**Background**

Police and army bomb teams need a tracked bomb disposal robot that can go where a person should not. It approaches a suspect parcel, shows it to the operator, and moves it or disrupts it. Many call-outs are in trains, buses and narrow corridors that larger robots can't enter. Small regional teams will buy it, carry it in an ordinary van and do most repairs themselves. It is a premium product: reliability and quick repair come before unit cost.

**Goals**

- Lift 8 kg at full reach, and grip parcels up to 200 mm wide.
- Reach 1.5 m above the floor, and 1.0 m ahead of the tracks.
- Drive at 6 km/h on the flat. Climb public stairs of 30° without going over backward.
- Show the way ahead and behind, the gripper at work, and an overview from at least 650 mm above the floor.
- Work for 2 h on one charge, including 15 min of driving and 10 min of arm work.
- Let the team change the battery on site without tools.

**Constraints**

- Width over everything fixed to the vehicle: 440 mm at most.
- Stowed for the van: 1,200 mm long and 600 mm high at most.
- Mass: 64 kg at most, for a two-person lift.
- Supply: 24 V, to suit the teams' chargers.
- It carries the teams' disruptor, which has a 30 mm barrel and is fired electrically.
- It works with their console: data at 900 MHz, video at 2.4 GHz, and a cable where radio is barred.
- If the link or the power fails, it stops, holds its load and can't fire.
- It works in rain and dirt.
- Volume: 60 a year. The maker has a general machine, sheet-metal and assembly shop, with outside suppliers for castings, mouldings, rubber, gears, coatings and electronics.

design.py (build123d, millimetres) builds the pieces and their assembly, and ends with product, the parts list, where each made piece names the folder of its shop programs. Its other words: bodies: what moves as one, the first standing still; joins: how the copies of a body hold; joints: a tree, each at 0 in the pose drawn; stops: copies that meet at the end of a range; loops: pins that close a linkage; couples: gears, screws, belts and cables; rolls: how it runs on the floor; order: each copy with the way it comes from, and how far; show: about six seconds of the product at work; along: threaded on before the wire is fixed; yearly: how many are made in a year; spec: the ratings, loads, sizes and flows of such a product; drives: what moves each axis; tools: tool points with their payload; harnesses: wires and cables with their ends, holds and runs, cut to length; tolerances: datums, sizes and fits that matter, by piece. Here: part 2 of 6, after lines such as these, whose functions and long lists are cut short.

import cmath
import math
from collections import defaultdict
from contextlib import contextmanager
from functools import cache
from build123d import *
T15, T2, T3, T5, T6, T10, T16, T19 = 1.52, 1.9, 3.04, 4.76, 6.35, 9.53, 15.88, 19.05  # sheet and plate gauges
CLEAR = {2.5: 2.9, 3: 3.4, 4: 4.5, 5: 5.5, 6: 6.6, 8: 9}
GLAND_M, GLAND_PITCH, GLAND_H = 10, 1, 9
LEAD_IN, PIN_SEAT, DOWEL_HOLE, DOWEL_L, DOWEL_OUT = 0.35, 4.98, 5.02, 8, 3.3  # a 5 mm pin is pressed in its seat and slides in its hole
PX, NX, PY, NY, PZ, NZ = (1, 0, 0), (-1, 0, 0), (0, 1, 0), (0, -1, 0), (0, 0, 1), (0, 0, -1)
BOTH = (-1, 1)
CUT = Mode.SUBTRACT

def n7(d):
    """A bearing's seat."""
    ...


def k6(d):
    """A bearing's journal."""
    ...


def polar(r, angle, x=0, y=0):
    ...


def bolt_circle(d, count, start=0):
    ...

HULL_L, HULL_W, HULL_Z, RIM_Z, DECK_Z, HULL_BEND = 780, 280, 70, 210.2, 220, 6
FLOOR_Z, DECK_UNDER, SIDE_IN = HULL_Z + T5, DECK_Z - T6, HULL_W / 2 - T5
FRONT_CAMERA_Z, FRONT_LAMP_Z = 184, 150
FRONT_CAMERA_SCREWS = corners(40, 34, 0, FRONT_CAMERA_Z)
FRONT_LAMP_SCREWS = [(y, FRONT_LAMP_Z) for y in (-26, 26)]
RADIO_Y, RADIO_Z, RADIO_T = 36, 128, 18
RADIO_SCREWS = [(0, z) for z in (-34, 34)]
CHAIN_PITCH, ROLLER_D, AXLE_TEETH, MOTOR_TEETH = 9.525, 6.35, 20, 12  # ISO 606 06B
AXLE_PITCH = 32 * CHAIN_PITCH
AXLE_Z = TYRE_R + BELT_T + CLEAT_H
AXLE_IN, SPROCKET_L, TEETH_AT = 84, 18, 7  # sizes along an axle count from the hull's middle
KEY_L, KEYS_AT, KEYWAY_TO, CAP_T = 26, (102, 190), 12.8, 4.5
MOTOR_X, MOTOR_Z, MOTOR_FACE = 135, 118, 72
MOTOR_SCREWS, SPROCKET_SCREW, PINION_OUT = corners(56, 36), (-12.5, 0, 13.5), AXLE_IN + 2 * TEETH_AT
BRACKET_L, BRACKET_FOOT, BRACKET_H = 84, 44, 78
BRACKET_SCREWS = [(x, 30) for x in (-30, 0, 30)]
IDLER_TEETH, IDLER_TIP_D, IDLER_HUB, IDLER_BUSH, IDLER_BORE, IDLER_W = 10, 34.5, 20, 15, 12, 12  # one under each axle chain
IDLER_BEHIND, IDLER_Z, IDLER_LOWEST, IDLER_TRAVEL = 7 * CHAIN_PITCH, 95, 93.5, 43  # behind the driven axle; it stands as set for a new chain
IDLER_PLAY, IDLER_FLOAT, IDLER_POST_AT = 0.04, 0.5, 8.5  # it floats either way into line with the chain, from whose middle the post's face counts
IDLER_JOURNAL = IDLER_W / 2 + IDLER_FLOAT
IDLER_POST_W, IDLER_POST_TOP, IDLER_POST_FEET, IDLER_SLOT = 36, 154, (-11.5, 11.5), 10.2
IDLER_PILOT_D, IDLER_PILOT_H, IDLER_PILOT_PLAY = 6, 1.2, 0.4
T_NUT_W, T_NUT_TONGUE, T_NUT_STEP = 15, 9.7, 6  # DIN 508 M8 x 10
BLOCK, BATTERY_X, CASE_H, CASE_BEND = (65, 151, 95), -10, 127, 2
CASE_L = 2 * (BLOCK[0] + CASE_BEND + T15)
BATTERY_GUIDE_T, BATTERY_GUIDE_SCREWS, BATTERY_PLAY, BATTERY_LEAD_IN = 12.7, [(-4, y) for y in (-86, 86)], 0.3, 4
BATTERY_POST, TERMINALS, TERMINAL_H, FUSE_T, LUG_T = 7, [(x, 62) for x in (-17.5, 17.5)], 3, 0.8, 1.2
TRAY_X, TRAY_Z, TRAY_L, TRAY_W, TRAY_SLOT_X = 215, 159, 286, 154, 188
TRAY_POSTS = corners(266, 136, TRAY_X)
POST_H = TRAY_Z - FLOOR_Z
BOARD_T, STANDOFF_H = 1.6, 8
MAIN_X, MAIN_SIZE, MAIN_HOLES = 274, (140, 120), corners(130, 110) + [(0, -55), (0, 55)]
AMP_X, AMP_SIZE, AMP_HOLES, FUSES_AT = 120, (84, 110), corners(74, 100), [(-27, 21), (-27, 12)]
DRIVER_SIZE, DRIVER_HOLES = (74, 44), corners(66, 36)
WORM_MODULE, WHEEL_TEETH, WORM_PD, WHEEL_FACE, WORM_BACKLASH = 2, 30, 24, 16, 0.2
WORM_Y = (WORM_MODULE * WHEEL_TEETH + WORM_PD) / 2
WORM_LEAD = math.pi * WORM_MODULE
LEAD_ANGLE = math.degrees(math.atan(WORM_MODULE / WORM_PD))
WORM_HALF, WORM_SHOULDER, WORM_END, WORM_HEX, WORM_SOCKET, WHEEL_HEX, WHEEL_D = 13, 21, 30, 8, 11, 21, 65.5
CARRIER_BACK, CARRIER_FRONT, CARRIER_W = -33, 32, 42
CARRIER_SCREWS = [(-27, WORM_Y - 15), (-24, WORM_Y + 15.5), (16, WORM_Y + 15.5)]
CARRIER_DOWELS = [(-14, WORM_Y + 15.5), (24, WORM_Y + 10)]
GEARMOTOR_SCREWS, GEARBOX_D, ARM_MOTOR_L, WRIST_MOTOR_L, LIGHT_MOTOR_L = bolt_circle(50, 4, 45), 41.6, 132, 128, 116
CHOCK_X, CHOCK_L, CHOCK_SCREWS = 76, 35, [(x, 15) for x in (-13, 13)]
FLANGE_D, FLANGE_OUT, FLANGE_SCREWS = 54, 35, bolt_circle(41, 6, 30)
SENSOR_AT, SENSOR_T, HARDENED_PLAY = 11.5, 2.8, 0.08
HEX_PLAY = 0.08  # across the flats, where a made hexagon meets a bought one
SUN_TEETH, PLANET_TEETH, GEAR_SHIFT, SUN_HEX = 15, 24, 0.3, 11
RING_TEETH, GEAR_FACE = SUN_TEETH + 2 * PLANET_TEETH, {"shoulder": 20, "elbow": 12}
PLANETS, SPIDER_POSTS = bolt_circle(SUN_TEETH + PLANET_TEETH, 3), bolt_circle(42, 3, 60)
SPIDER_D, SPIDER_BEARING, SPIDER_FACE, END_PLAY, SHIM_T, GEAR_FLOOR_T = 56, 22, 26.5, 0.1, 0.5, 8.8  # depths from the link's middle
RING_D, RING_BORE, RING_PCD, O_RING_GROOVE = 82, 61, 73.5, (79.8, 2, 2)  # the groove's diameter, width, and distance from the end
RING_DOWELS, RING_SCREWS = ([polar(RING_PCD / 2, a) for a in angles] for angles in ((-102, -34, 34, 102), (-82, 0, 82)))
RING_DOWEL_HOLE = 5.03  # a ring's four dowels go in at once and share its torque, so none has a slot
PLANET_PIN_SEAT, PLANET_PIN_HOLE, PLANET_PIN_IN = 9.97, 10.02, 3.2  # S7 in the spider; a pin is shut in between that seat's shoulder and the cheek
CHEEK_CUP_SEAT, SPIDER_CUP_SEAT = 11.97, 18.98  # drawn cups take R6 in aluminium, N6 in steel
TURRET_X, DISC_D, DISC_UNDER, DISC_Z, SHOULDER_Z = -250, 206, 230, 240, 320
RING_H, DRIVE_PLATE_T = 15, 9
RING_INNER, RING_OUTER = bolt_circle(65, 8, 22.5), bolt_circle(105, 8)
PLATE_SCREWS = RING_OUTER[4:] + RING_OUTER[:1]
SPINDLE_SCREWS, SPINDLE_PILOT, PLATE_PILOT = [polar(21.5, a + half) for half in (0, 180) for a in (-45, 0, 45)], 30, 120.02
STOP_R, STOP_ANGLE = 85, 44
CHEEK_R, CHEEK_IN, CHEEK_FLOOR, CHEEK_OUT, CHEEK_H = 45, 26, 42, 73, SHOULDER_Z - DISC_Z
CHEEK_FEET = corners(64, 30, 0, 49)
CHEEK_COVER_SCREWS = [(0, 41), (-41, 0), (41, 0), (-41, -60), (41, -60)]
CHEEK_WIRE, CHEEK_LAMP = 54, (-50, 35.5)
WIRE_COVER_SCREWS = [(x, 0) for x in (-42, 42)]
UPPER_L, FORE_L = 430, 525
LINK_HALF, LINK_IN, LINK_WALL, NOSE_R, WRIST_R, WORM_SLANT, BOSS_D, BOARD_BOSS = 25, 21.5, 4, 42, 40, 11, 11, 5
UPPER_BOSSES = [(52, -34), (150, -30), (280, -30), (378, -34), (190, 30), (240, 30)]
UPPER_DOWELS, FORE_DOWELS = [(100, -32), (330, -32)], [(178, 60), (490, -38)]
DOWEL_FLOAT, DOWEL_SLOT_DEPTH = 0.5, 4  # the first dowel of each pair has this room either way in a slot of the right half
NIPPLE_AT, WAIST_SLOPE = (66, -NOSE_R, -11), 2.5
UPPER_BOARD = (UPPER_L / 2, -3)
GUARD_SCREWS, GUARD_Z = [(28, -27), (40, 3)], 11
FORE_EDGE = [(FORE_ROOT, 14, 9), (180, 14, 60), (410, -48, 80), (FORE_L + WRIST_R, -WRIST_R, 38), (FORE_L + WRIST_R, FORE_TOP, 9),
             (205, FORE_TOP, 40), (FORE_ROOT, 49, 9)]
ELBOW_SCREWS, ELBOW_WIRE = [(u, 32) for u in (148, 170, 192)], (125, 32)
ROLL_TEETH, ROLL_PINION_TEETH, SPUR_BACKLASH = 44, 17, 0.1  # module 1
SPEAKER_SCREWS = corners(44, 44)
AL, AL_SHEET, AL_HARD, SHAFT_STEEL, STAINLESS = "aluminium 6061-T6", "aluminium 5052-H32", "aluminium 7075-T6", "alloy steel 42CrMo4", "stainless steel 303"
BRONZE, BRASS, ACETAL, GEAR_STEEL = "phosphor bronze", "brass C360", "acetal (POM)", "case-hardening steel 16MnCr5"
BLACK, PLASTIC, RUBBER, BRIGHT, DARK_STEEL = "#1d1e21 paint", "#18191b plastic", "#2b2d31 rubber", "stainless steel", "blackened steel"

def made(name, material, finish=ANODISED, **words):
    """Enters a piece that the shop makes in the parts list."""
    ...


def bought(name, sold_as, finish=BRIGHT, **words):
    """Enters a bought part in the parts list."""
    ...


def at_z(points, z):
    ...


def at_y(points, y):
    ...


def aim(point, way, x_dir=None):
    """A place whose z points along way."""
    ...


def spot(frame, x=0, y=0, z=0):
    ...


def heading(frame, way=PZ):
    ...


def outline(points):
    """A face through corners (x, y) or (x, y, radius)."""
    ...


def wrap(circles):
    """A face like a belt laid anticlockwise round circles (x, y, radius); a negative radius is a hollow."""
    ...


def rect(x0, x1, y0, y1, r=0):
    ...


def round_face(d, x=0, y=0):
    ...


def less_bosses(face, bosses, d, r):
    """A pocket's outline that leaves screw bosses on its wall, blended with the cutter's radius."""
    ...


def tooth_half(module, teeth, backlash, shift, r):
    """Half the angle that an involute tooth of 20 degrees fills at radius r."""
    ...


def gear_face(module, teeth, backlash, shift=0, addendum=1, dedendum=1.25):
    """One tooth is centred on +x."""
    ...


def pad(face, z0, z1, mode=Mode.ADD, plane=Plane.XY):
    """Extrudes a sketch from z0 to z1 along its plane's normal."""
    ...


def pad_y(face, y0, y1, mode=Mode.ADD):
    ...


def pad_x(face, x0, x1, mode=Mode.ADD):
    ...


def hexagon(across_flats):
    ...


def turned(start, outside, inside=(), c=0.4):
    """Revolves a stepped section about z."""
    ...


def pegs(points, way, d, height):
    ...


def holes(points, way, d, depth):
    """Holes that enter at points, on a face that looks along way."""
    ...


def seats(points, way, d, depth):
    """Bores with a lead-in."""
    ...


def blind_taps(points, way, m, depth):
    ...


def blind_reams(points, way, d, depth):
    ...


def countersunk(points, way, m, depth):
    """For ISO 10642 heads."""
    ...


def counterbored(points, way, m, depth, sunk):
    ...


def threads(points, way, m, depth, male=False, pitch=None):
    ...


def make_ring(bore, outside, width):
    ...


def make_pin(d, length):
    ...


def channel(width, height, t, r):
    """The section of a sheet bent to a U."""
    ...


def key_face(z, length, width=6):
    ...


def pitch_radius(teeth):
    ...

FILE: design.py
def toothed_disc(teeth, tip_d, z):
    """A sprocket's teeth, centred on z, with a roller's seat on +x."""
    r = pitch_radius(teeth)
    gap = Solid.extrude(Pos(0, 0, z - TEETH_AT) * wrap([(r, 0, ROLLER_D / 2 + 0.04), (r + 5, 0, 5.4)]), (0, 0, SPROCKET_L))
    pegs([(0, 0, z - 2.65)], PZ, tip_d, 5.3)
    with PolarLocations(0, teeth):
        add(gap, mode=CUT)


def sprocket(teeth, bore, hub, key_w, key_to):
    with BuildPart() as wheel:
        toothed_disc(teeth, 2 * pitch_radius(teeth) + 6, TEETH_AT)
        turned(0, [(hub, SPROCKET_L - 1), (min(hub - 1, 27), SPROCKET_L)], c=0)
        holes([(0, 0, 0)], NZ, bore, SPROCKET_L)
        pad(rect(0, key_to, -key_w / 2, key_w / 2), 0, SPROCKET_L, CUT)
    return wheel.part


@bought("Axle sprocket", "sprocket 06B, 20 teeth, bore 20 with keyway", DARK_STEEL, grams=150, material="steel")
def make_axle_sprocket():
    return sprocket(AXLE_TEETH, 20.02, 34, 6, KEYWAY_TO)


@bought("Motor sprocket", "sprocket 06B, 12 teeth, bore 14 with keyway", DARK_STEEL, grams=60, material="steel", threads=threads([SPROCKET_SCREW], NX, 5, 5.5))
def make_motor_sprocket():
    wheel = sprocket(MOTOR_TEETH, 14.02, 25, 5, 9.3)
    with BuildPart() as tapped:
        add(wheel)
        holes([SPROCKET_SCREW], NX, 5, 8)
    return tapped.part


IDLER = f"idler sprocket 06B, {IDLER_TEETH} hardened teeth, with oil-filled sintered bronze bush, bore {IDLER_BORE}"


@bought("Idler sprocket", IDLER, DARK_STEEL, grams=27, material="steel")
def make_idler_sprocket():
    with BuildPart() as wheel:
        toothed_disc(IDLER_TEETH, IDLER_TIP_D, 0)
        turned(-IDLER_W / 2, [(IDLER_HUB, IDLER_W / 2)])
        holes([(0, 0, IDLER_W / 2)], PZ, IDLER_BUSH, IDLER_W)
    return wheel.part


@bought("Idler bush", IDLER, "bronze", grams=5, material="sintered bronze")
def make_idler_bush():  # its bore is sized last, after pressing in
    with BuildPart() as bush:
        turned(-IDLER_W / 2, [(IDLER_BUSH, IDLER_W / 2)], [(IDLER_BORE, IDLER_W / 2)])
    return bush.part


@made("Idler sleeve", SHAFT_STEEL, DARK_STEEL)
def make_idler_sleeve():  # the bolt clamps its flange to the post, and the idler turns free on it
    with BuildPart() as sleeve:
        turned(-IDLER_JOURNAL, [(IDLER_BORE - IDLER_PLAY, IDLER_JOURNAL), (IDLER_HUB, IDLER_POST_AT)], c=0.3)
        holes([(0, 0, IDLER_POST_AT)], PZ, 8.4, IDLER_POST_AT + IDLER_JOURNAL)
    return sleeve.part


@made("Idler post", AL, "aluminium")
def make_idler_post():  # the idler is raised in the slot to take up the chain's wear; the slot's ends keep it off the floor and the upper strand
    half, lowest = IDLER_POST_W / 2, IDLER_LOWEST - T_NUT_W / 2
    with BuildPart() as post:
        pad(outline([(-half, FLOOR_Z), (half, FLOOR_Z), (half, IDLER_POST_TOP, 10), (-half, IDLER_POST_TOP, 10)]), 0, T10)
        pad(rect(-IDLER_SLOT / 2, IDLER_SLOT / 2, lowest, lowest + IDLER_TRAVEL + T_NUT_W, 0.5), 0, T10, CUT)  # for a DIN 508 nut
        pegs([(0, FLOOR_Z, T10 / 2)], NY, IDLER_PILOT_D, IDLER_PILOT_H)
        blind_taps([(x, FLOOR_Z, T10 / 2) for x in IDLER_POST_FEET], NY, 5, 13)
    return post.part


@bought("T-slot nut M8", "T-slot nut DIN 508 M8 x 10", DARK_STEEL, grams=13, material="steel", threads=threads([(0, 0, T_NUT_STEP)], PZ, 8, 2 * T_NUT_STEP))
def make_t_slot_nut():
    half = T_NUT_W / 2
    with BuildPart() as nut:
        pad(rect(-half, half, -half, half), 0, T_NUT_STEP)
        pad(rect(-T_NUT_TONGUE / 2, T_NUT_TONGUE / 2, -half, half), -T_NUT_STEP, 0)
        holes([(0, 0, T_NUT_STEP)], PZ, 8, 2 * T_NUT_STEP)
    return nut.part


@bought("Hexagon bolt M8x30", "ISO4017 M8x30", "zinc steel")
def make_hexagon_bolt():  # class 10.9, set with threadlocker and tightened to 22 Nm
    with BuildPart() as bolt:
        turned(-30, [(8, 1)], c=0.6)
        pad(hexagon(13), 0, 5.3)
    return bolt.part


bought("Washer M8", "ISO7089 M8")(lambda: make_ring(8.4, 16, 1.6))


def chain_rollers(far, teeth):
    """Roller centres of a chain from an axle sprocket at the origin, with a seat on +x, to a sprocket at far."""
    r0, r1 = pitch_radius(AXLE_TEETH), pitch_radius(teeth)
    toward, spread = cmath.phase(far) % math.tau, math.acos((r0 - r1) / abs(far))
    leave, arrive = toward - spread, toward + spread
    on_near, on_far = (math.pi - spread) * AXLE_TEETH / math.pi, spread * teeth / math.pi
    links = round(on_near + on_far + 2 * abs(far) * math.sin(spread) / CHAIN_PITCH)
    run, rollers = (links - on_near - on_far) / 2, []
    for k in range(links):
        s = (k - leave * AXLE_TEETH / math.tau) % links
        if s < run:
            rollers.append(cmath.rect(r0, leave) + (far + cmath.rect(r1 - r0, leave)) * s / run)
        elif s < run + on_far:
            rollers.append(far + cmath.rect(r1, leave + (s - run) * math.tau / teeth))
        elif s < 2 * run + on_far:
            rollers.append(cmath.rect(r0, arrive) + (far + cmath.rect(r1 - r0, arrive)) * (2 * run + on_far - s) / run)
        else:
            rollers.append(cmath.rect(r0, arrive + (s - 2 * run - on_far) * math.tau / AXLE_TEETH))
    return rollers


def chain(far, teeth, idlers=()):
    """An idler lifts the lower strand. The link plates of each side are drawn as one band."""
    band = lambda grow: wrap([(0, 0, pitch_radius(AXLE_TEETH) + grow), (far.real, far.imag, pitch_radius(teeth) + grow),
                              *((x, y, grow - pitch_radius(IDLER_TEETH)) for x, y in idlers)])
    plates, pitch_line = (band(4.1) - band(-4.1)).face(), band(0).outer_wire()
    rollers = [tuple(pitch_line.closest_points((p.real, p.imag, 0))[0])[:2] for p in chain_rollers(far, teeth)]
    with BuildPart() as loop:
        pad(plates, -5.5, -2.86)
        pegs(at_z(rollers, -2.86), PZ, ROLLER_D, 5.72)
        pad(plates, 2.86, 5.5)
        pegs(at_z(rollers, -6.75), PZ, 3.28, 13.5)
    return loop.part


MOTOR_FROM_AXLE = complex(MOTOR_X - AXLE_PITCH, MOTOR_Z - AXLE_Z)


@bought("Axle chain", "roller chain 06B, 84 links", DARK_STEEL, grams=320, material="steel")
def make_axle_chain():
    return chain(complex(-AXLE_PITCH, 0), AXLE_TEETH, [(IDLER_BEHIND - AXLE_PITCH, IDLER_Z - AXLE_Z)])


@bought("Motor chain", "roller chain 06B, 52 links", DARK_STEEL, grams=200, material="steel")
def make_motor_chain():
    return chain(MOTOR_FROM_AXLE, MOTOR_TEETH)


DRIVE_MOTOR = "DC motor 24 V 350 W with bevel gearbox 12.5:1, 272 rpm, and power-off brake"
DRIVE_MOTOR_END, DRIVE_MOTOR_MID = 196, 38


@bought("Drive motor", DRIVE_MOTOR, BLACK, grams=2700, material="steel", threads=threads(at_z(MOTOR_SCREWS, MOTOR_FACE), PZ, 6, 14))
def make_drive_motor():
    with BuildPart() as motor:
        pad(rect(-40, 40, -37, 37, 14), 5, MOTOR_FACE)
        pegs([(38, 0, DRIVE_MOTOR_MID)], PX, 65, 128)
        pegs([(166, 0, DRIVE_MOTOR_MID)], PX, 56, DRIVE_MOTOR_END - 166)  # brake
        holes([(0, 0, MOTOR_FACE)], PZ, 17.1, 30)
        holes(at_z(MOTOR_SCREWS, MOTOR_FACE), PZ, 6, 14)
    return motor.part


@bought("Drive motor shaft", DRIVE_MOTOR, grams=95, material="steel")
def make_drive_motor_shaft():
    with BuildPart() as shaft:
        turned(MOTOR_FACE - 30, [(17, PINION_OUT - SPROCKET_L), (14, PINION_OUT - 0.3)])
        pad_x(key_face(PINION_OUT - SPROCKET_L / 2, 14, 4.98), 5, 9)
    return shaft.part


@made("Motor bracket", AL_SHEET, "aluminium")
def make_motor_bracket():
    axis, half = MOTOR_Z - FLOOR_Z, BRACKET_L / 2
    with BuildPart() as bracket:
        pad_x(outline([(0, BRACKET_H), (0, 0, HULL_BEND + T5), (BRACKET_FOOT, 0), (BRACKET_FOOT, T5), (T5, T5, HULL_BEND), (T5, BRACKET_H)]), -half, half)
        pad_y(rect(-14, 14, axis - 11, axis + 11, 11), 0, T5, CUT)
        for x, z in MOTOR_SCREWS:  # slots tension the chain
            pad_y(rect(x - 6, x + 6, axis + z - 3.3, axis + z + 3.3, 3.3), 0, T5, CUT)
        holes(at_z(BRACKET_SCREWS, 0), NZ, 4, T5)
    return bracket.part


# ================================================================ battery and electronics
TERMINAL_Z = BLOCK[2] + TERMINAL_H


@bought("Battery block", "high-rate sealed lead-acid battery 12 V 8 Ah, 151 x 65 x 95, M5 terminals", "#3a3c40 plastic", grams=2450, material="ABS",
        threads=threads(at_z(TERMINALS, TERMINAL_Z), PZ, 5, 9))
def make_battery_block():
    with BuildPart() as block:
        pad(rect(-BLOCK[0] / 2, BLOCK[0] / 2, -BLOCK[1] / 2, BLOCK[1] / 2, 3), 0, BLOCK[2])
        pegs(at_z(TERMINALS, BLOCK[2]), PZ, 12, TERMINAL_H)
        holes(at_z(TERMINALS, TERMINAL_Z), PZ, 5, 9)
    return block.part


FUSE_SCREWS = [(side * (BLOCK[0] / 2 - TERMINALS[1][0]), 0) for side in BOTH]


@bought("Main fuse", "bolt-down fuse MIDI 40 A, 58 V, ISO 8820-5", "green", grams=5, material="copper")
def make_main_fuse():  # it is the link between the two blocks, so that no wire is without it
    with BuildPart() as fuse:
        pad(rect(-20.5, 20.5, -6, 6, 2), 0, FUSE_T)
        pad(rect(-8, 8, -6, 6), -2, 6)
        holes(at_z(FUSE_SCREWS, 0), NZ, CLEAR[5], FUSE_T)
    return fuse.part


@made("Battery case", AL_SHEET, BLACK)
def make_battery_case():
    with BuildPart() as case:
        pad_x(channel(CASE_L, CASE_H, T15, CASE_BEND), -BLOCK[1] / 2, BLOCK[1] / 2)
        fillet(case.edges().filter_by(Axis.Y).group_by(Axis.Z)[-1], 25)
        pad_y(rect(-42, 42, BATTERY_GUIDE_T + POST_H, CASE_H - 8, 9), -CASE_L, CASE_L, CUT)  # hand holds; the hold-down bar bears on their sills
    return case.part


@made("Battery guide", ACETAL, PLASTIC)
def make_battery_guide():
    w, c, t = BLOCK[1] / 2 + BATTERY_PLAY, BATTERY_LEAD_IN, BATTERY_GUIDE_T
    mouth = [Plane.XY.offset(t - c + grow) * rect(-40, BATTERY_PLAY + grow, -w - grow, w + grow, BATTERY_PLAY + grow) for grow in (0, c)]
    with BuildPart() as guide:
        pad(outline([(15, -94, 4), (15, 94, 4), (-20, 94, 4), (-20, w, 2), (BATTERY_PLAY, w, BATTERY_PLAY), (BATTERY_PLAY, -w, BATTERY_PLAY), (-20, -w, 2), (-20, -94, 4)]), 0, t)
        loft(mouth, ruled=True, mode=CUT)
        holes(at_z(BATTERY_GUIDE_SCREWS, 0), NZ, 5, t)
        holes([(BATTERY_POST, 0, 0)], NZ, CLEAR[5], t)
    return guide.part


BATTERY_BAR_SCREWS = [(end * (CASE_L / 2 + BATTERY_POST), 0) for end in BOTH]


@made("Battery bar", AL, "aluminium")
def make_battery_bar():
    half = BATTERY_BAR_SCREWS[1][0] + 7
    with BuildPart() as bar:
        pad(rect(-half, half, -10, 10, 4), 0, T5)
        holes(at_z(BATTERY_BAR_SCREWS, 0), NZ, CLEAR[5], T5)
    return bar.part


@bought("Thumb screw", "knurled thumb screw DIN 653 M5 x 12, stainless", grams=11, material="stainless steel", threads=threads([(0, 0, 0)], PZ, 5, 12, male=True))
def make_thumb_screw():
    with BuildPart() as screw:
        turned(-12, [(5, 0), (20, 4)])
    return screw.part


@made("Tray post", AL, "aluminium")
def make_tray_post():
    with BuildPart() as post:
        pegs([(0, 0, 0)], PZ, 12, POST_H)
        blind_taps([(0, 0, 0)], NZ, 5, 11)
        blind_taps([(0, 0, POST_H)], PZ, 5, 11)
    return post.part


def standoff_spots():
    return [(MAIN_X + x, y) for x, y in MAIN_HOLES] + [(AMP_X + x, y) for x, y in AMP_HOLES]


@made("Electronics tray", AL_SHEET, "aluminium")
def make_electronics_tray():
    with BuildPart() as tray:
        pad(rect(TRAY_X - TRAY_L / 2, TRAY_X + TRAY_L / 2, -TRAY_W / 2, TRAY_W / 2, 6), 0, T3)
        holes(at_z(TRAY_POSTS, T3), PZ, CLEAR[5], T3)
        holes(at_z(standoff_spots(), T3), PZ, 4.2, T3)
        for side in BOTH:  # the drive motors' leads come up here
            pad(rect(TRAY_SLOT_X - 15, TRAY_SLOT_X + 15, *sorted((side * 12, side * 50)), 5), 0, T3, CUT)
    return tray.part


bought("Standoff", f"STANDOFF M3x{STANDOFF_H}")(lambda: make_ring(3, 4.2, STANDOFF_H))


@bought("Gap pad", "thermal gap pad 24 x 76 x 6, 3 W/mK", "#8fa3b5 rubber", grams=25, material="silicone")
def make_gap_pad():  # drawn squeezed to 5
    with BuildPart() as gap_pad:
        pad(rect(-12, 12, -38, 38), 0, STANDOFF_H - T3)
    return gap_pad.part


def bare_board(size, fixings, peg_holes=()):
    with BuildPart() as board:
        pad(rect(-size[0] / 2, size[0] / 2, -size[1] / 2, size[1] / 2), 0, BOARD_T)
        holes(at_z(fixings, 0), NZ, 3.2, BOARD_T)
        for point in at_z(peg_holes, 0):
            holes([point], NZ, 2.4, BOARD_T)
    return board.part


@made("Main board", "FR4", "green")
def make_main_board():
    return bare_board(MAIN_SIZE, MAIN_HOLES)


@made("Drive amplifier", "FR4", "green")
def make_drive_amplifier():
    return bare_board(AMP_SIZE, AMP_HOLES, FUSES_AT)


@made("Joint driver", "FR4", "green")
def make_joint_driver():
    return bare_board(DRIVER_SIZE, DRIVER_HOLES)


@made("Wrist driver", "FR4", "green")
def make_wrist_driver():
    return bare_board(DRIVER_SIZE, DRIVER_HOLES)


def radio():
    with BuildPart() as case:
        pad(rect(-27, 27, -28, 28, 3), 0, RADIO_T)
        pad(rect(-8, 8, -40, 40, 3), 0, 2)
        pegs([(16, 28, 10)], PY, 6.3, 6)  # SMA socket
        holes(at_z(RADIO_SCREWS, 2), PZ, CLEAR[4], 2)
    return case.part


bought("Data radio", "data radio 900 MHz 1 W, 12 V, serial, SMA", "aluminium", grams=80, material="aluminium")(radio)
bought("Video transmitter", "video and audio transmitter 2.4 GHz 1 W, 12 V, SMA", "aluminium", grams=80, material="aluminium")(radio)


def lens_face(z, d, lamps):
    """A recessed lens in a ring of lamps."""
    holes([(0, 0, z)], PZ, 0.36 * d, 2)
    holes(at_z(bolt_circle(0.68 * d, lamps), z), PZ, 0.11 * d, 1)


@bought("Front camera", "sealed colour drive camera with infrared ring, 12 V 2 W, flanged", PLASTIC, grams=70, material="aluminium",
        threads=threads([(y, z - FRONT_CAMERA_Z, 0) for y, z in FRONT_CAMERA_SCREWS], PZ, 3, 8))
def make_front_camera():
    with BuildPart() as camera:
        pad(rect(-24, 24, -21, 21, 4), -20, 0)
        pegs([(0, 0, 0)], PZ, 36, T10 + 2)
        lens_face(T10 + 2, 36, 12)
        holes([(y, z - FRONT_CAMERA_Z, 0) for y, z in FRONT_CAMERA_SCREWS], PZ, 3, 8)
    return camera.part


@bought("Front lamp", "sealed LED bar 24 V 3 W, 68 x 12", "white plastic", grams=20, material="PC", threads=threads([(y, 0, 0) for y, _ in FRONT_LAMP_SCREWS], NZ, 3, 7.5))
def make_front_lamp():
    with BuildPart() as lamp:
        pad(rect(-34, 34, -6, 6, 2), 0, 9)
        holes([(y, 0, 0) for y, _ in FRONT_LAMP_SCREWS], NZ, 3, 7.5)
    return lamp.part


def panel_socket():
    with BuildPart() as socket:
        turned(-12, [(12, 3), (15, 14)], c=0.6)
        pad(hexagon(17), 0, 3)
    return socket.part


for name, coding in (("Charge inlet", "T-coded, male, 12 A"), ("Tether socket", "A-coded, female, 4 A")):  # neither takes the other's plug
    bought(name, f"sealed panel connector M12, 4 pins, {coding}, with cap", grams=22, material="brass", threads=threads([(0, 0, 0)], PZ, 12, 12, True, 1))(panel_socket)
PANEL_THREAD = threads([(0, 0, 0)], PZ, 16, 12, True, 1)


@bought("Stop switch", "latching stop and power button M16, IP67, 24 V 3 A", BRIGHT, grams=25, material="stainless steel", threads=PANEL_THREAD)
def make_stop_switch():
    with BuildPart() as switch:
        turned(-12, [(16, 0), (20, 3), (14, 9)], c=0.6)
    return switch.part


@bought("Arming switch", "key switch M16, IP67, 24 V 1 A", BRIGHT, grams=25, material="stainless steel", threads=PANEL_THREAD)
def make_arming_switch():
    with BuildPart() as switch:
        turned(-12, [(16, 0), (20, 4)], c=0.6)
        pad(rect(-3.5, 3.5, -0.9, 0.9), -2, 4, CUT)
    return switch.part


@bought("Breather", "screw-in membrane vent M16 x 1 for battery boxes, IP67, 16 l/min", PLASTIC, grams=5, material="PA6", threads=threads([(0, 0, 0)], PZ, 16, 6, True, 1))
def make_breather():  # one high and one low let the battery's gas out of the hull
    with BuildPart() as vent:
        turned(-6, [(16, 0), (19, 7)], c=0.6)
        holes([(0, 0, -6)], NZ, 11, 11)
        for angle in range(0, 180, 60):
            holes([(*polar(10, angle), 3)], (*polar(1, angle), 0), 3, 20)
    return vent.part


@bought("Microphone", "weatherproof boundary microphone, M10 stud", PLASTIC, grams=45, material="zinc", threads=threads([(0, 0, 0)], PZ, GLAND_M, 8, True, GLAND_PITCH))
def make_microphone():
    with BuildPart() as microphone:
        revolve(Plane.XZ * outline([(0, -8), (5, -8), (5, 0), (23, 0), (20, 19, 12), (0, 19)]), Axis.Z)
    return microphone.part


@bought("Speaker", "sealed speaker 8 ohm 2 W, 54 x 54", PLASTIC, grams=60, material="ABS")
def make_speaker():
    with BuildPart() as speaker:
        pad(rect(-27, 27, -27, 27, 5), 0, 10)
        with Locations((0, 0, 10)), GridLocations(5, 0, 7, 1):
            Box(2, 32, 3, mode=CUT)
        holes(at_z(SPEAKER_SCREWS, 10), PZ, CLEAR[3], 10)
    return speaker.part


def gland(bore):
    with BuildPart() as fitting:
        turned(-5, [(GLAND_M, 0), (11.5, GLAND_H)], c=0.8)
        pad(hexagon(12), 0, 5)
        holes([(0, 0, GLAND_H)], PZ, bore, GLAND_H + 5)
    return fitting.part


GLAND_THREAD = threads([(0, 0, 0)], PZ, GLAND_M, 5, True, GLAND_PITCH)
for name, takes, bore in (("Wide gland", "4 to 6", 4.7), ("Narrow gland", "2.5 to 4", 3.1)):  # drawn tightened
    bought(name, f"short cable gland M10 x 1 for {takes} mm", PLASTIC, grams=7, material="brass", threads=GLAND_THREAD)(lambda bore=bore: gland(bore))


@bought("Tie mount", "self-adhesive cable tie mount 10 x 10", PLASTIC, grams=0.5, material="PA6")
def make_tie_mount():
    with BuildPart() as mount:
        pad(rect(-5, 5, -5, 5, 1), 0, 1)
        pad(rect(-3.5, 3.5, -2, 2), 1, 3.6)
        pad(rect(-1.8, 1.8, -2, 2), 1, 2.6, CUT)
    return mount.part


# ================================================================ worm set; z is the joint's axis, the worm lies along x
WORM_ROOT_R, WORM_TIP_R = WORM_PD / 2 - 1.25 * WORM_MODULE, WORM_PD / 2 + WORM_MODULE
WORM_NECK_D, WORM_JOURNAL = 2 * WORM_ROOT_R - 0.6, 15.012  # 15 m5


def worm_gap(r):
    """Width of the thread's groove at radius r."""
    return WORM_LEAD / 2 + 2 * (r - WORM_PD / 2) * math.tan(math.radians(20))


def hex_socket(z, across_flats, depth):
    """Broached downward from z, with chip room under it."""
    holes([(0, 0, z)], PZ, across_flats, depth + 2)
    pad(hexagon(across_flats + HARDENED_PLAY), z - depth, z, CUT)


def worm_blank():
    with BuildPart() as blank:
        turned(-WORM_END, [(WORM_JOURNAL, -WORM_SHOULDER), (WORM_NECK_D, -WORM_HALF), (2 * WORM_TIP_R, WORM_HALF), (WORM_NECK_D, WORM_SHOULDER), (WORM_JOURNAL, WORM_END)])
        hex_socket(WORM_END, WORM_HEX, WORM_SOCKET)
    return blank.part


@made("Worm", SHAFT_STEEL, "steel")
def make_worm():
    r0, r1 = WORM_ROOT_R, WORM_TIP_R + 0.5
    section = Plane.XZ * outline([(r0, -worm_gap(r0) / 2), (r1, -worm_gap(r1) / 2), (r1, worm_gap(r1) / 2), (r0, worm_gap(r0) / 2)])
    groove = Solid.sweep(section, Wire([Edge.make_helix(WORM_LEAD, WORM_LEAD, WORM_PD / 2)]), is_frenet=True)
    blank = worm_blank()
    with BuildPart() as worm:
        add(blank)
        for turn in range(-3, 3):
            add(Pos(0, 0, turn * WORM_LEAD) * groove, mode=CUT)
    return worm.part


def wheel_gap(z):
    """A section of the gap between two teeth; away from the middle it leans with the worm's thread and rises round the worm."""
    pitch, rise = WORM_MODULE * WHEEL_TEETH / 2, 1.5 * (2 * z / WHEEL_FACE) ** 2
    root, top, lean = pitch - 1.2 * WORM_MODULE + rise, WHEEL_D / 2 + 0.2, math.degrees(z * math.tan(math.radians(LEAD_ANGLE)) / pitch)
    half = lambda r: 180 / WHEEL_TEETH - tooth_half(WORM_MODULE, WHEEL_TEETH, WORM_BACKLASH, rise / WORM_MODULE, r)
    left, right = ([(*polar(r, lean + 180 / WHEEL_TEETH + side * half(r)), z) for r in (root, (root + top) / 2, top)] for side in BOTH)
    return Wire([Edge.make_three_point_arc(*left), Edge.make_line(left[2], right[2]), Edge.make_three_point_arc(*right[::-1]), Edge.make_line(right[0], left[0])])


def worm_wheel(across_flats):
    """Throated, so that it bears on a line: 340 MPa at the shoulder's rated 40 Nm, 520 MPa at the wrist's peak; the bronze stands 660."""
    gap = Solid.make_loft([wheel_gap(f * (WHEEL_FACE / 2 + 0.2)) for f in (-1, 0, 1)])
    with BuildPart() as wheel:
        turned(-WHEEL_FACE / 2, [(WHEEL_D, WHEEL_FACE / 2)], c=0)
        Torus(WORM_Y, WORM_PD / 2 - WORM_MODULE, mode=CUT)
        with PolarLocations(0, WHEEL_TEETH):
            add(gap, mode=CUT)
        pad(hexagon(across_flats), -WHEEL_FACE, WHEEL_FACE, CUT)
    return wheel.part


for name, bore, grams in (("Worm wheel", WHEEL_HEX, 300), ("Sun worm wheel", SUN_HEX, 335)):
    bought(name, f"throated worm wheel, aluminium bronze CuAl10Fe5Ni5, module {WORM_MODULE}, {WHEEL_TEETH} teeth, single start, bore broached to hexagon {bore}", "bronze",
           grams=grams, material="bronze")(lambda bore=bore: worm_wheel(bore))


WORM_SEAT = 32.01  # H7: both 7002 bearings slide in on the worm, and the gearbox's spigot clamps them


@made("Worm carrier", AL, "aluminium")
def make_worm_carrier():
    y0, y1 = WORM_Y - CARRIER_W / 2, WORM_Y + CARRIER_W / 2
    with BuildPart() as carrier:
        pad(outline([(CARRIER_BACK, y0, 4), (CARRIER_FRONT, y0), (CARRIER_FRONT, y1), (CARRIER_BACK, y1, 4)]), -LINK_IN, LINK_IN)
        holes([(0, 0, LINK_IN)], PZ, WHEEL_D + 1, 2 * LINK_IN)
        seats([(CARRIER_FRONT, WORM_Y, 0)], PX, WORM_SEAT, CARRIER_FRONT + WORM_END)
        holes([(CARRIER_BACK, WORM_Y, 0)], NX, 24, 4)
        blind_taps([(CARRIER_FRONT, WORM_Y + y, z) for y, z in GEARMOTOR_SCREWS], PX, 3, 5.8)
        for side in BOTH:
            blind_taps(at_z(CARRIER_SCREWS, side * LINK_IN), (0, 0, side), 4, 9.2)
            blind_reams(at_z(CARRIER_DOWELS, side * LINK_IN), (0, 0, side), PIN_SEAT, 5)
    return carrier.part


@made("Motor chock", AL, "aluminium")
def make_motor_chock():  # a pair makes a vee under the gearbox
    height = lambda y: y - (GEARBOX_D / 2 + 0.02) * math.sqrt(2)
    with BuildPart() as chock:
        pad_x(outline([(10, -LINK_IN), (19.5, -LINK_IN), (19.5, height(17.5)), (17.5, height(17.5)), (10, height(10))]), -CHOCK_L / 2, CHOCK_L / 2)
        holes(at_z(CHOCK_SCREWS, -LINK_IN), NZ, 4, 10)
    return chock.part


def gearmotor_42(length):
    with BuildPart() as motor:
        pad(rect(-21, 21, -21, 21, 2), 0, 3)
        turned(WORM_END - CARRIER_FRONT, [(31.92, 0), (GEARBOX_D, 62), (40, length)], c=0)
        holes([(0, 0, -2)], NZ, 25, 1.5)
        holes([(0, 0, -2)], NZ, 12.1, 22)
        holes(at_z(GEARMOTOR_SCREWS, 3), PZ, CLEAR[3], 3)
    return motor.part


def gearmotor_42_shaft():
    with BuildPart() as shaft:
        pegs([(0, 0, -1.5)], PZ, 12, 21.5)
        pad(hexagon(WORM_HEX), -12, -1.5)
    return shaft.part


ARM_MOTOR = "DC motor 24 V 150 W with power-off brake and 42 mm planetary gearbox 26:1, 3.7 Nm, 6.2 Nm at 10 A, 267 rpm"  # runs for seconds; the sealed link takes its heat
WRIST_MOTOR = "DC motor 24 V 60 W with power-off brake and 42 mm planetary gearbox 56:1, 3.4 Nm, 140 rpm"
LIGHT_MOTOR = "DC motor 24 V 60 W with 42 mm planetary gearbox 56:1, 3.4 Nm, 140 rpm"
bought("Arm motor", ARM_MOTOR, DARK_STEEL, grams=860, material="steel")(lambda: gearmotor_42(ARM_MOTOR_L))
bought("Arm motor shaft", ARM_MOTOR, grams=23, material="steel")(gearmotor_42_shaft)
bought("Wrist motor", WRIST_MOTOR, DARK_STEEL, grams=620, material="steel")(lambda: gearmotor_42(WRIST_MOTOR_L))
bought("Wrist motor shaft", WRIST_MOTOR, grams=23, material="steel")(gearmotor_42_shaft)
bought("Light motor", LIGHT_MOTOR, DARK_STEEL, grams=560, material="steel")(lambda: gearmotor_42(LIGHT_MOTOR_L))
bought("Light motor shaft", LIGHT_MOTOR, grams=23, material="steel")(gearmotor_42_shaft)
SENSOR, SENSOR_TAB = "hollow-shaft magnetic angle sensor 25 x 47, 5 V, analogue", 35


@bought("Angle sensor", SENSOR, PLASTIC, grams=8, material="PBT")
def make_angle_sensor():
    with BuildPart() as sensor:
        turned(0, [(47, SENSOR_T)], [(32.2, SENSOR_T)], c=0)
        pad(rect(20, SENSOR_TAB, -4.9, 4.9), 0, SENSOR_T)
    return sensor.part


bought("Sensor rotor", SENSOR, grams=8, material="steel")(lambda: make_ring(25.04, 32, SENSOR_AT - WHEEL_FACE / 2))


WRIST_BEARING_AT = 16.5

@made("Wrist shaft", SHAFT_STEEL, DARK_STEEL)
def make_wrist_shaft():
    """Flange, seat of the 6005 bearing, hexagon for the wheel, seat of the 6804."""
    hex_from, hex_to = -WHEEL_FACE / 2 - 0.3, WHEEL_FACE / 2 - 0.3
    with BuildPart() as shaft:
        turned(-FLANGE_OUT, [(FLANGE_D - 0.1, -CHEEK_IN), (31, -SENSOR_AT - 12), (k6(25), hex_to), (k6(20), CHEEK_IN - 0.3)], c=0.3)
        pad((round_face(30) - hexagon(WHEEL_HEX - HEX_PLAY)).face(), hex_from, hex_to, CUT)
        holes(at_z(FLANGE_SCREWS, -FLANGE_OUT), NZ, 6, FLANGE_OUT - CHEEK_IN)
        blind_taps([(0, 0, CHEEK_IN - 0.3)], PZ, 6, 13)
    return shaft.part


@made("Wrist spacer", STAINLESS, BRIGHT)
def make_wrist_spacer():
    with BuildPart() as spacer:
        turned(WHEEL_FACE / 2, [(28, WRIST_BEARING_AT - 2), (23.6, WRIST_BEARING_AT)], [(20.1, WRIST_BEARING_AT)], c=0.3)
    return spacer.part


@made("Wrist cap", STAINLESS, BRIGHT)
def make_wrist_cap():
    top = CHEEK_IN + CAP_T
    with BuildPart() as cap:
        turned(WRIST_BEARING_AT + 7, [(23.6, CHEEK_IN - 0.5), (34, top)], c=0.3)
        holes([(0, 0, WRIST_BEARING_AT + 7)], NZ, 20.1, CHEEK_IN - WRIST_BEARING_AT - 7)
        countersunk([(0, 0, top)], PZ, 6, CAP_T)
    return cap.part


# ================================================================ planetary stages
# The worm wheel turns the sun, the ring is fast to the upper arm, and the spider to the cheek: 5.2:1.
# At the rated torque each mesh carries 86 N per mm of face: 290 MPa at the root, 1300 MPa on the case-hardened flanks.
GEARS_FROM = -SPIDER_FACE - END_PLAY


def gears_to(stage):
    return GEARS_FROM - GEAR_FACE[stage]


def gear_floor(stage):
    return gears_to(stage) - END_PLAY - SHIM_T


def sun_blank(stage):
    end = WHEEL_FACE / 2 - 0.3
    with BuildPart() as blank:
        turned(gear_floor(stage) - 8, [(8, gears_to(stage)), (SUN_TEETH + 2 + 2 * GEAR_SHIFT, GEARS_FROM), (13, end)], c=0.3)  # the needles run on both journals
        pad((round_face(16) - hexagon(SUN_HEX - HEX_PLAY)).face(), -WHEEL_FACE / 2, end, CUT)
        blind_taps([(0, 0, end)], PZ, 5, 10)
    return blank.part


def planet_blank(stage):
    with BuildPart() as blank:
        turned(gears_to(stage), [(PLANET_TEETH + 2 - 2 * GEAR_SHIFT, GEARS_FROM)], [(n7(14), GEARS_FROM)], c=0.3)
    return blank.part


def hobbed(blank, stage, teeth, shift):
    gaps = (round_face(teeth + 6) - gear_face(1, teeth, SPUR_BACKLASH, shift)).face()
    with BuildPart() as gear:
        add(blank)
        pad(gaps, gears_to(stage), GEARS_FROM, CUT)
    return gear.part


def ring_teeth_face():
    """The opening in the ring; a gap is centred on +x."""
    return gear_face(1, RING_TEETH, -SPUR_BACKLASH / 2, -GEAR_SHIFT, addendum=1.25, dedendum=(RING_TEETH - RING_BORE) / 2 - GEAR_SHIFT)


def ring_blank(stage):
    (d, width, margin), end = O_RING_GROOVE, gears_to(stage)
    with BuildPart() as blank:
        turned(end, [(RING_D, -LINK_HALF)], [(RING_BORE - 0.4, -LINK_HALF)], c=0)
        chamfer(blank.edges().group_by(Axis.Z)[0].sort_by(SortBy.RADIUS)[-1], 0.5)
        pad((round_face(RING_D + 1) - round_face(d)).face(), end + margin, end + margin + width, CUT)
        blind_taps(at_z(RING_SCREWS, -LINK_HALF), PZ, 4, 7.8)
        blind_reams(at_z(RING_DOWELS, -LINK_HALF), PZ, PIN_SEAT, 5)
    return blank.part


def ring_gear(stage):
    blank = ring_blank(stage)
    with BuildPart() as ring:
        add(blank)
        pad(ring_teeth_face(), gears_to(stage), -LINK_HALF, CUT)
    return ring.part


def spider_blank(stage):
    hub_end = -WHEEL_FACE / 2 - END_PLAY  # the bronze wheel's thrust face
    with BuildPart() as blank:
        turned(gear_floor(stage), [(SPIDER_D, -SPIDER_BEARING - 0.5), (28.6, -SPIDER_BEARING), (k6(25), hub_end)], [(13.5, hub_end - 12.5), (SPIDER_CUP_SEAT, hub_end)], c=0.3)
    return blank.part


def spider(stage):
    blank = spider_blank(stage)
    with BuildPart() as carrier:
        add(blank)
        pad(round_face(SPIDER_D + 1).cut(*(round_face(13, *p) for p in SPIDER_POSTS)).face(), gear_floor(stage), -SPIDER_FACE, CUT)
        blind_taps(at_z(SPIDER_POSTS, gear_floor(stage)), NZ, 6, 9)
        holes(at_z(PLANETS, -SPIDER_FACE), NZ, 7, SPIDER_FACE - SPIDER_BEARING)
        holes(at_z(PLANETS, -SPIDER_FACE), NZ, PLANET_PIN_SEAT, PLANET_PIN_IN)
    return carrier.part


@made("Shoulder sun", GEAR_STEEL, "steel")
def make_shoulder_sun():
    return hobbed(sun_blank("shoulder"), "shoulder", SUN_TEETH, GEAR_SHIFT)


@made("Elbow sun", GEAR_STEEL, "steel")
def make_elbow_sun():
    return hobbed(sun_blank("elbow"), "elbow", SUN_TEETH, GEAR_SHIFT)


@made("Shoulder planet", GEAR_STEEL, "steel")
def make_shoulder_planet():
    return hobbed(planet_blank("shoulder"), "shoulder", PLANET_TEETH, -GEAR_SHIFT)


@made("Elbow planet", GEAR_STEEL, "steel")
def make_elbow_planet():
    return hobbed(planet_blank("elbow"), "elbow", PLANET_TEETH, -GEAR_SHIFT)


@made("Shoulder ring", SHAFT_STEEL, DARK_STEEL)
def make_shoulder_ring():
    return ring_gear("shoulder")


@made("Elbow ring", SHAFT_STEEL, DARK_STEEL)
def make_elbow_ring():
    return ring_gear("elbow")


@made("Shoulder spider", SHAFT_STEEL, DARK_STEEL)
def make_shoulder_spider():
    return spider("shoulder")


@made("Elbow spider", SHAFT_STEEL, DARK_STEEL)
def make_elbow_spider():
    return spider("elbow")


for stage, face in GEAR_FACE.items():
    bought(f"{stage.title()} planet pin", f"hardened and ground pin 10 h6 x {face + 8}", grams=round(0.61 * (face + 8)), material="steel")(lambda face=face: make_pin(10, face + 8))
bought("Planet shim", f"hardened shim ring DIN 988, 10 x 16 x {SHIM_T}", grams=0.5, material="steel")(lambda: make_ring(10.1, 16, SHIM_T))
bought("Sun washer", "wide washer DIN 9021 for M5", grams=1.5, material="steel")(lambda: make_ring(5.3, 15, 1.2))
GEAR_POCKET = RING_D + 0.3


@bought("Ring seal", "O-ring 78 x 1.5 NBR", RUBBER, grams=0.6, material="rubber NBR")
def make_ring_seal():  # the cheek's bore squeezes it by a sixth
    d, width, _ = O_RING_GROOVE
    with BuildPart() as seal:
        with Locations((0, 0, width / 2)):
            Torus(d / 2 + 0.75, 0.75)
    return seal.part


def gear_pocket(stage, side):
    """In a left cheek: the bore that the ring's seal runs in, and the holes for the planets' pins and the sun's needle cup."""
    floor, inward = -side * gear_floor(stage), (0, 0, -side)
    seats([(0, 0, side * CHEEK_IN)], inward, GEAR_POCKET, abs(floor) - CHEEK_IN)
    blind_reams(at_z(PLANETS, floor), inward, PLANET_PIN_HOLE, 4.2)
    holes([(0, 0, floor)], inward, CHEEK_CUP_SEAT, GEAR_FLOOR_T)


# ================================================================ turret
RING_Z = DECK_UNDER - RING_H
TURRET_WHEEL_Z = RING_Z - DRIVE_PLATE_T - LINK_IN
SPINDLE_FOOT = TURRET_WHEEL_Z - 20
SPINDLE_UNDER = DISC_Z - 30.5
SLEWING_RING = "crossed roller bearing RU85, 55 x 120 x 15, sealed"


@bought("Slewing ring inner", SLEWING_RING, grams=330, material="steel", threads=threads(at_z(RING_INNER, RING_H), PZ, 5, RING_H))
def make_slewing_ring_inner():
    with BuildPart() as ring:
        turned(0, [(82, RING_H)], [(55, RING_H)])
        holes(at_z(RING_INNER, 0), NZ, 5, RING_H)
    return ring.part


@bought("Slewing ring outer", SLEWING_RING, grams=670, material="steel")
def make_slewing_ring_outer():
    with BuildPart() as ring:
        turned(0, [(120, RING_H)], [(82.2, RING_H)])
        counterbored(at_z(RING_OUTER, 0), NZ, 5, RING_H, 5.5)
    return ring.part


@made("Turret spindle", AL_HARD, "aluminium", threads=threads([(0, 0, SPINDLE_FOOT)], NZ, 20, 9, True, 1.5))
def make_turret_spindle():
    hex_from, hex_to = TURRET_WHEEL_Z - WHEEL_FACE / 2 + 0.3, TURRET_WHEEL_Z + WHEEL_FACE / 2 + 0.3
    with BuildPart() as spindle:
        turned(SPINDLE_FOOT, [(20, hex_from), (25, TURRET_WHEEL_Z + SENSOR_AT), (31, SPINDLE_UNDER), (54.98, DECK_UNDER), (80, DISC_UNDER), (SPINDLE_PILOT - 0.03, DISC_UNDER + 2)],
               [(13, DECK_UNDER), (26, DISC_UNDER + 2)], c=0.3)
        pad((round_face(22) - round_face(17.7)).face(), hex_from - 3.15, hex_from, CUT)  # thread relief
        pad((round_face(30) - hexagon(WHEEL_HEX - HEX_PLAY)).face(), hex_from, hex_to, CUT)
        counterbored(at_z(RING_INNER, DISC_UNDER), PZ, 5, DISC_UNDER - DECK_UNDER, 5.5)  # for the RU85's tapped inner ring
        holes(at_z(SPINDLE_SCREWS, DISC_UNDER), PZ, CLEAR[6], DISC_UNDER - SPINDLE_UNDER)
    return spindle.part


@bought("Spindle nut", "ISO4035 M20x1.5")
def make_spindle_nut():
    with BuildPart() as nut:
        pad(hexagon(30), 0, 10)
        holes([(0, 0, 0)], NZ, 20, 10)
    return nut.part


@bought("Turret seal", "V-ring seal VA-80 NBR", RUBBER, grams=12, material="rubber NBR")
def make_turret_seal():
    with BuildPart() as seal:
        revolve(Plane.XZ * outline([(39.1, 10), (39.1, 4), (45, 0), (46, 0), (42.5, 4.5), (46, 4.5), (45, 10)]), Axis.Z)
    return seal.part


def sensor_notch(frame):
    """Keys the angle sensor's tab."""
    pad(frame * rect(18, 30, -5, 5), -SENSOR_AT, -WHEEL_FACE / 2, CUT)


@made("Turret drive plate", AL, "aluminium")
def make_turret_drive_plate():
    back, boss = -LINK_IN - DRIVE_PLATE_T, SENSOR_T - SENSOR_AT
    with BuildPart() as plate:
        pad(rect(-64, 64, -64, 66, 34), back - 2, -LINK_IN)
        seats([(0, 0, back - 2)], NZ, PLATE_PILOT, 2)  # centres it on the slewing ring
        pegs([(0, 0, -LINK_IN)], PZ, 54, LINK_IN + boss)
        seats([(0, 0, boss)], PZ, n7(47), SENSOR_T)
        holes([(0, 0, boss)], PZ, 38, boss - back)
        sensor_notch(Location())
        holes([(0, 0, back)], NZ, 90, 1)  # clears the turning ring
        holes(at_z(PLATE_SCREWS, back), NZ, CLEAR[5], DRIVE_PLATE_T)
        pad(rect(-33, 33, 50, 70, 6), back - 2, back + 1, CUT)  # room for the carrier's screws
        countersunk(at_z(CARRIER_SCREWS, back + 1), NZ, 4, DRIVE_PLATE_T)
        blind_reams(at_z(CARRIER_DOWELS, -LINK_IN), PZ, DOWEL_HOLE, 4)
    return plate.part


def disc_stops():
    return [polar(STOP_R, side * STOP_ANGLE) for side in BOTH]


@made("Turret disc", AL)
def make_turret_disc():
    t = DISC_Z - DISC_UNDER
    with BuildPart() as disc:
        turned(DECK_Z + 4, [(DISC_D, DISC_Z)], c=1.5)
        holes([(0, 0, DECK_Z + 4)], NZ, DISC_D - 10, DISC_UNDER - DECK_Z - 4)
        pad(rect(-6.5, 6.5, -CHEEK_WIRE - 7, CHEEK_WIRE + 7, 6.5), DISC_Z - 8, DISC_Z, CUT)  # wire way to both cheeks
        holes([(0, 0, DISC_Z)], PZ, SPINDLE_PILOT, t)
        holes(at_z(SPINDLE_SCREWS, DISC_Z), PZ, 6, t)
        holes(at_z(WIRE_COVER_SCREWS, DISC_Z), PZ, 3, t)
        holes(at_z(disc_stops(), DISC_Z), PZ, 8, t)
        countersunk([(x, side * y, DISC_UNDER) for side in BOTH for x, y in CHEEK_FEET], NZ, 6, t)
    return disc.part


@made("Wire cover", AL_SHEET)
def make_wire_cover():  # sealant closes its seams to disc and cheeks
    with BuildPart() as cover:
        pad(rect(-48, 48, 0.3 - CHEEK_IN, CHEEK_IN - 0.3, 4), 0, T15)
        holes(at_z(WIRE_COVER_SCREWS, 0), NZ, CLEAR[3], T15)
    return cover.part


def cheek_face(inset=0, foot=0, r=0):
    w = CHEEK_R - inset
    return outline([(-w, foot - CHEEK_H, r), (w, foot - CHEEK_H, r), (w, w, w), (-w, w, w)])


def shoulder_cheek(front, gears=False):
    """Hollow, with z outward and y up; front is the sign of x on the lamp's side."""
    room = cheek_face(8, 18, 9)
    with BuildPart() as cheek:
        pad(cheek_face(), CHEEK_IN, CHEEK_OUT)
        pad(room, GEAR_FLOOR_T - gear_floor("shoulder") if gears else CHEEK_FLOOR, CHEEK_OUT, CUT)
        if gears:
            pad(rect(8 - CHEEK_R, CHEEK_R - 8, 18 - CHEEK_H, -43.9, 9), CHEEK_FLOOR, CHEEK_OUT, CUT)
        pad(rect(*sorted((front * 14, front * (CHEEK_R - 8))), 18 - CHEEK_H, -43.9, 9), CHEEK_IN + 3.5, CHEEK_OUT, CUT)  # behind the lamp
        blind_taps(at_z(CHEEK_COVER_SCREWS, CHEEK_OUT), PZ, 3, 7)
        blind_taps(at_y(CHEEK_FEET, -CHEEK_H), NY, 6, 12)
        holes([(0, -CHEEK_H, CHEEK_WIRE)], NY, 15, 18)
        holes([(front * CHEEK_R, *CHEEK_LAMP)], (front, 0, 0), GLAND_M, 14)
    return cheek.part


@made("Left shoulder cheek", AL)
def make_left_shoulder_cheek():
    body = shoulder_cheek(-1, gears=True)
    with BuildPart() as cheek:
        add(body)
        gear_pocket("shoulder", 1)
        holes(at_z(SPIDER_POSTS, -gear_floor("shoulder")), NZ, CLEAR[6], GEAR_FLOOR_T)
    return cheek.part


def trunnion_seat(depth):
    """For a 6805 bearing, with the wires' way behind it."""
    seats([(0, 0, CHEEK_IN)], NZ, n7(37), 7.5)
    holes([(0, 0, CHEEK_IN)], NZ, 32, depth)


@made("Right shoulder cheek", AL)
def make_right_shoulder_cheek():
    body = shoulder_cheek(1)
    with BuildPart() as cheek:
        add(body)
        trunnion_seat(CHEEK_FLOOR - CHEEK_IN)
    return cheek.part


@made("Shoulder cover", AL_SHEET)
def make_shoulder_cover():
    with BuildPart() as cover:
        pad(cheek_face(foot=0.3, r=1), 0, T3)
        holes(at_z(CHEEK_COVER_SCREWS, 0), NZ, CLEAR[3], T3)
    return cover.part


@bought("Turret lamp", "sealed LED strip lamp 36 x 11 on an M10 stud, 24 V 1 W", "white plastic", grams=8, material="PC", threads=threads([(0, 0, 0)], PZ, GLAND_M, 9, True, GLAND_PITCH))
def make_turret_lamp():
    with BuildPart() as lamp:
        turned(-9, [(GLAND_M, 1)], c=0.6)
        pad(rect(-6, 30, -5.5, 5.5, 5), 0, 4)
        fillet(lamp.edges().group_by(Axis.Z)[-1], 2)
    return lamp.part


# ================================================================ upper arm and forearm: two milled halves each
SHOULDER_SET = Rot(0, 0, -WORM_SLANT)
ELBOW_SET = Pos(UPPER_L, 0) * Rot(0, 180, 0) * Rot(0, 0, -WORM_SLANT)
WRIST_SET = Pos(FORE_L, 0) * Rot(0, 180, 0)
SENSOR_WAYS = {"shoulder": Rot(0, 0, -WORM_SLANT), "elbow": Pos(UPPER_L, 0) * Rot(0, 0, 180 + WORM_SLANT), "wrist": Pos(FORE_L, 0) * Rot(0, 0, 190)}
RING_WAYS = {"shoulder": Rot(0, 0, 36), "elbow": Pos(UPPER_L, 0) * Rot(0, 0, 144)}
NIPPLE = Rot(0, 0, WAIST_SLOPE) * aim(NIPPLE_AT, NY)


def upper_arm_face(inset=0):
    """Waisted, and deeper at the back where the worms lie."""
    x, y, _ = spot(SHOULDER_SET, CARRIER_BACK + 4, WORM_Y + CARRIER_W / 2 - 4)
    nose, corner, hollow = NOSE_R - inset, 8.5 - inset, 400
    return wrap([(0, 0, nose), (UPPER_L / 2, -33 - hollow, -hollow - inset), (UPPER_L, 0, nose), (UPPER_L - x, y, corner),
                 (UPPER_L / 2, 35 + hollow, -hollow - inset), (x, y, corner)])


def forearm_face(inset=0):
    face = outline(FORE_EDGE)
    return Face(face.outer_wire().offset_2d(-inset)) if inset else face


def spots(points, *frames):
    return [spot(frame, x, y)[:2] for frame in frames for x, y in points]


def chock_frames(*sets):
    """Either side of each gearbox, on the left half's floor."""
    return [Pos(spot(frame, CHOCK_X, WORM_Y)) * aim((0, 0, 0), PZ, heading(frame, way)) for frame in sets for way in (PX, NX)]


def driver_spots(*boards):
    return [(u + x, v + y) for u, v in boards for x, y in DRIVER_HOLES]


def dowel_slot(floating, fixed):
    """It points at the fixed dowel, so that the pair's distance needn't be exact."""
    along = (Vector(*fixed) - Vector(*floating)).normalized() * DOWEL_FLOAT
    return wrap([(floating[0] + end * along.X, floating[1] + end * along.Y, DOWEL_HOLE / 2) for end in BOTH])


def link_half(face, side, bosses, dowels, carrier_screws):
    """A tub whose rim lies in z = 0; side -1 is the left half, which takes the screws' heads."""
    out = (0, 0, side)
    with BuildPart() as half:
        pad(face(), *sorted((0, side * LINK_HALF)))
        fillet(half.faces().sort_by(Axis.Z)[0 if side < 0 else -1].edges(), 2)
        pad(less_bosses(face(LINK_WALL), bosses + dowels, BOSS_D, 4.5), -LINK_IN, LINK_IN, CUT)
        countersunk(at_z(carrier_screws, side * LINK_HALF), out, 4, LINK_HALF - LINK_IN)
        if side < 0:
            blind_reams(at_z(dowels, 0), PZ, PIN_SEAT, 5)
        else:
            pad(dowel_slot(*dowels), 0, DOWEL_SLOT_DEPTH, CUT)
            blind_reams(at_z(dowels[1:], 0), NZ, DOWEL_HOLE, 5)
    return half.part


def left_half_features(joints, sets, bosses, boards):
    """Seats for the angle sensors, posts for the drivers, and the holes of carriers, chocks and joining screws."""
    centres = [spot(SENSOR_WAYS[joint])[:2] for joint in joints]
    top, floor = SENSOR_T - SENSOR_AT, LINK_HALF - LINK_IN
    pegs(at_z(centres, -LINK_IN), PZ, 54, LINK_IN + top)
    seats(at_z(centres, top), PZ, n7(47), SENSOR_T)
    for joint in joints:
        sensor_notch(SENSOR_WAYS[joint])
    holes(at_z(spots(CARRIER_DOWELS, *sets), -LINK_IN), PZ, DOWEL_HOLE, floor)
    countersunk(at_z(spots(CHOCK_SCREWS, *chock_frames(*sets)), -LINK_HALF), NZ, 4, floor)
    pegs(at_z(driver_spots(*boards), -LINK_IN), PZ, 7, BOARD_BOSS)
    blind_taps(at_z(driver_spots(*boards), BOARD_BOSS - LINK_IN), PZ, 3, 5.2)
    counterbored(at_z(bosses, -LINK_HALF), NZ, 4, LINK_HALF, 4.4)


@made("Upper arm left", AL)
def make_upper_arm_left():
    tub, ends = link_half(upper_arm_face, -1, UPPER_BOSSES, UPPER_DOWELS, spots(CARRIER_SCREWS[1:], SHOULDER_SET, ELBOW_SET)), [(0, 0), (UPPER_L, 0)]
    with BuildPart() as half:
        add(tub)
        pegs(at_z(ends, -LINK_IN), PZ, 63.5, 3.5)
        left_half_features(("shoulder", "elbow"), (SHOULDER_SET, ELBOW_SET), UPPER_BOSSES, [UPPER_BOARD])
        holes(at_z(ends, -LINK_HALF), NZ, SPIDER_D + 1, LINK_HALF - SPIDER_BEARING)
        seats(at_z(ends, -SPIDER_BEARING), NZ, n7(42), 9)  # for the 6905 bearings
        holes(at_z(ends, -SENSOR_AT), PZ, 39, 2)
        holes(at_z(spots(RING_DOWELS, *RING_WAYS.values()), -LINK_IN), PZ, RING_DOWEL_HOLE, LINK_HALF - LINK_IN)
        countersunk(at_z(spots(RING_SCREWS, *RING_WAYS.values()), -LINK_IN), PZ, 4, LINK_HALF - LINK_IN)
        holes([spot(NIPPLE, z=0.1)], heading(NIPPLE), 6, LINK_WALL + 1)
    return half.part


@bought("Grease nipple", "grease nipple DIN 71412 A, M6", DARK_STEEL, grams=3, material="steel", threads=threads([(0, 0, 0)], PZ, 6, 5, male=True))
def make_grease_nipple():
    with BuildPart() as nipple:
        turned(-5, [(6, 3), (4.5, 6), (6.5, 10)], c=0.8)
        pad(hexagon(7), 0, 3)
    return nipple.part


@made("Gear guard", AL_SHEET, "aluminium")
def make_gear_guard():  # keeps the wires off the worm wheel
    with BuildPart() as guard:
        pad(wrap([(0, 0, 28), *((x, y, 4) for x, y in GUARD_SCREWS)]), 0, T15)
        holes([(0, 0, 0)], NZ, 17, T15)
        holes(at_z(GUARD_SCREWS, 0), NZ, CLEAR[3], T15)
    return guard.part


GUARD_POSTS = GUARD_SCREWS + [(UPPER_L - x, y) for x, y in GUARD_SCREWS]
TRUNNION_END = CHEEK_IN + 7.5


@made("Upper arm right", AL)
def make_upper_arm_right():
    tub, ends = link_half(upper_arm_face, 1, UPPER_BOSSES, UPPER_DOWELS, spots(CARRIER_SCREWS, SHOULDER_SET, ELBOW_SET)), [(0, 0), (UPPER_L, 0)]
    with BuildPart() as half:
        add(tub)
        pegs(at_z(ends, LINK_HALF), PZ, 28.6, 1.5)
        pegs(at_z(ends, LINK_HALF), PZ, k6(25), TRUNNION_END - LINK_HALF)  # hollow trunnions for 6805 bearings
        holes(at_z(ends, TRUNNION_END), PZ, 19, TRUNNION_END - LINK_IN)
        blind_taps(at_z(UPPER_BOSSES, 0), NZ, 4, 11)
        pegs(at_z(GUARD_POSTS, LINK_IN), NZ, 7, LINK_IN - GUARD_Z)
        blind_taps(at_z(GUARD_POSTS, GUARD_Z), NZ, 3, 8)
    return half.part


def elbow_pad(side):
    """Takes the three screws of an elbow cheek."""
    (u0, v), _, (u1, _) = ELBOW_SCREWS
    pad(rect(u0 - 7, u1 + 7, v - 6, v + 6, 6), *sorted((side * 13, side * LINK_IN)))
    holes(at_z(ELBOW_SCREWS, side * LINK_HALF), (0, 0, side), 6, LINK_HALF - 13)
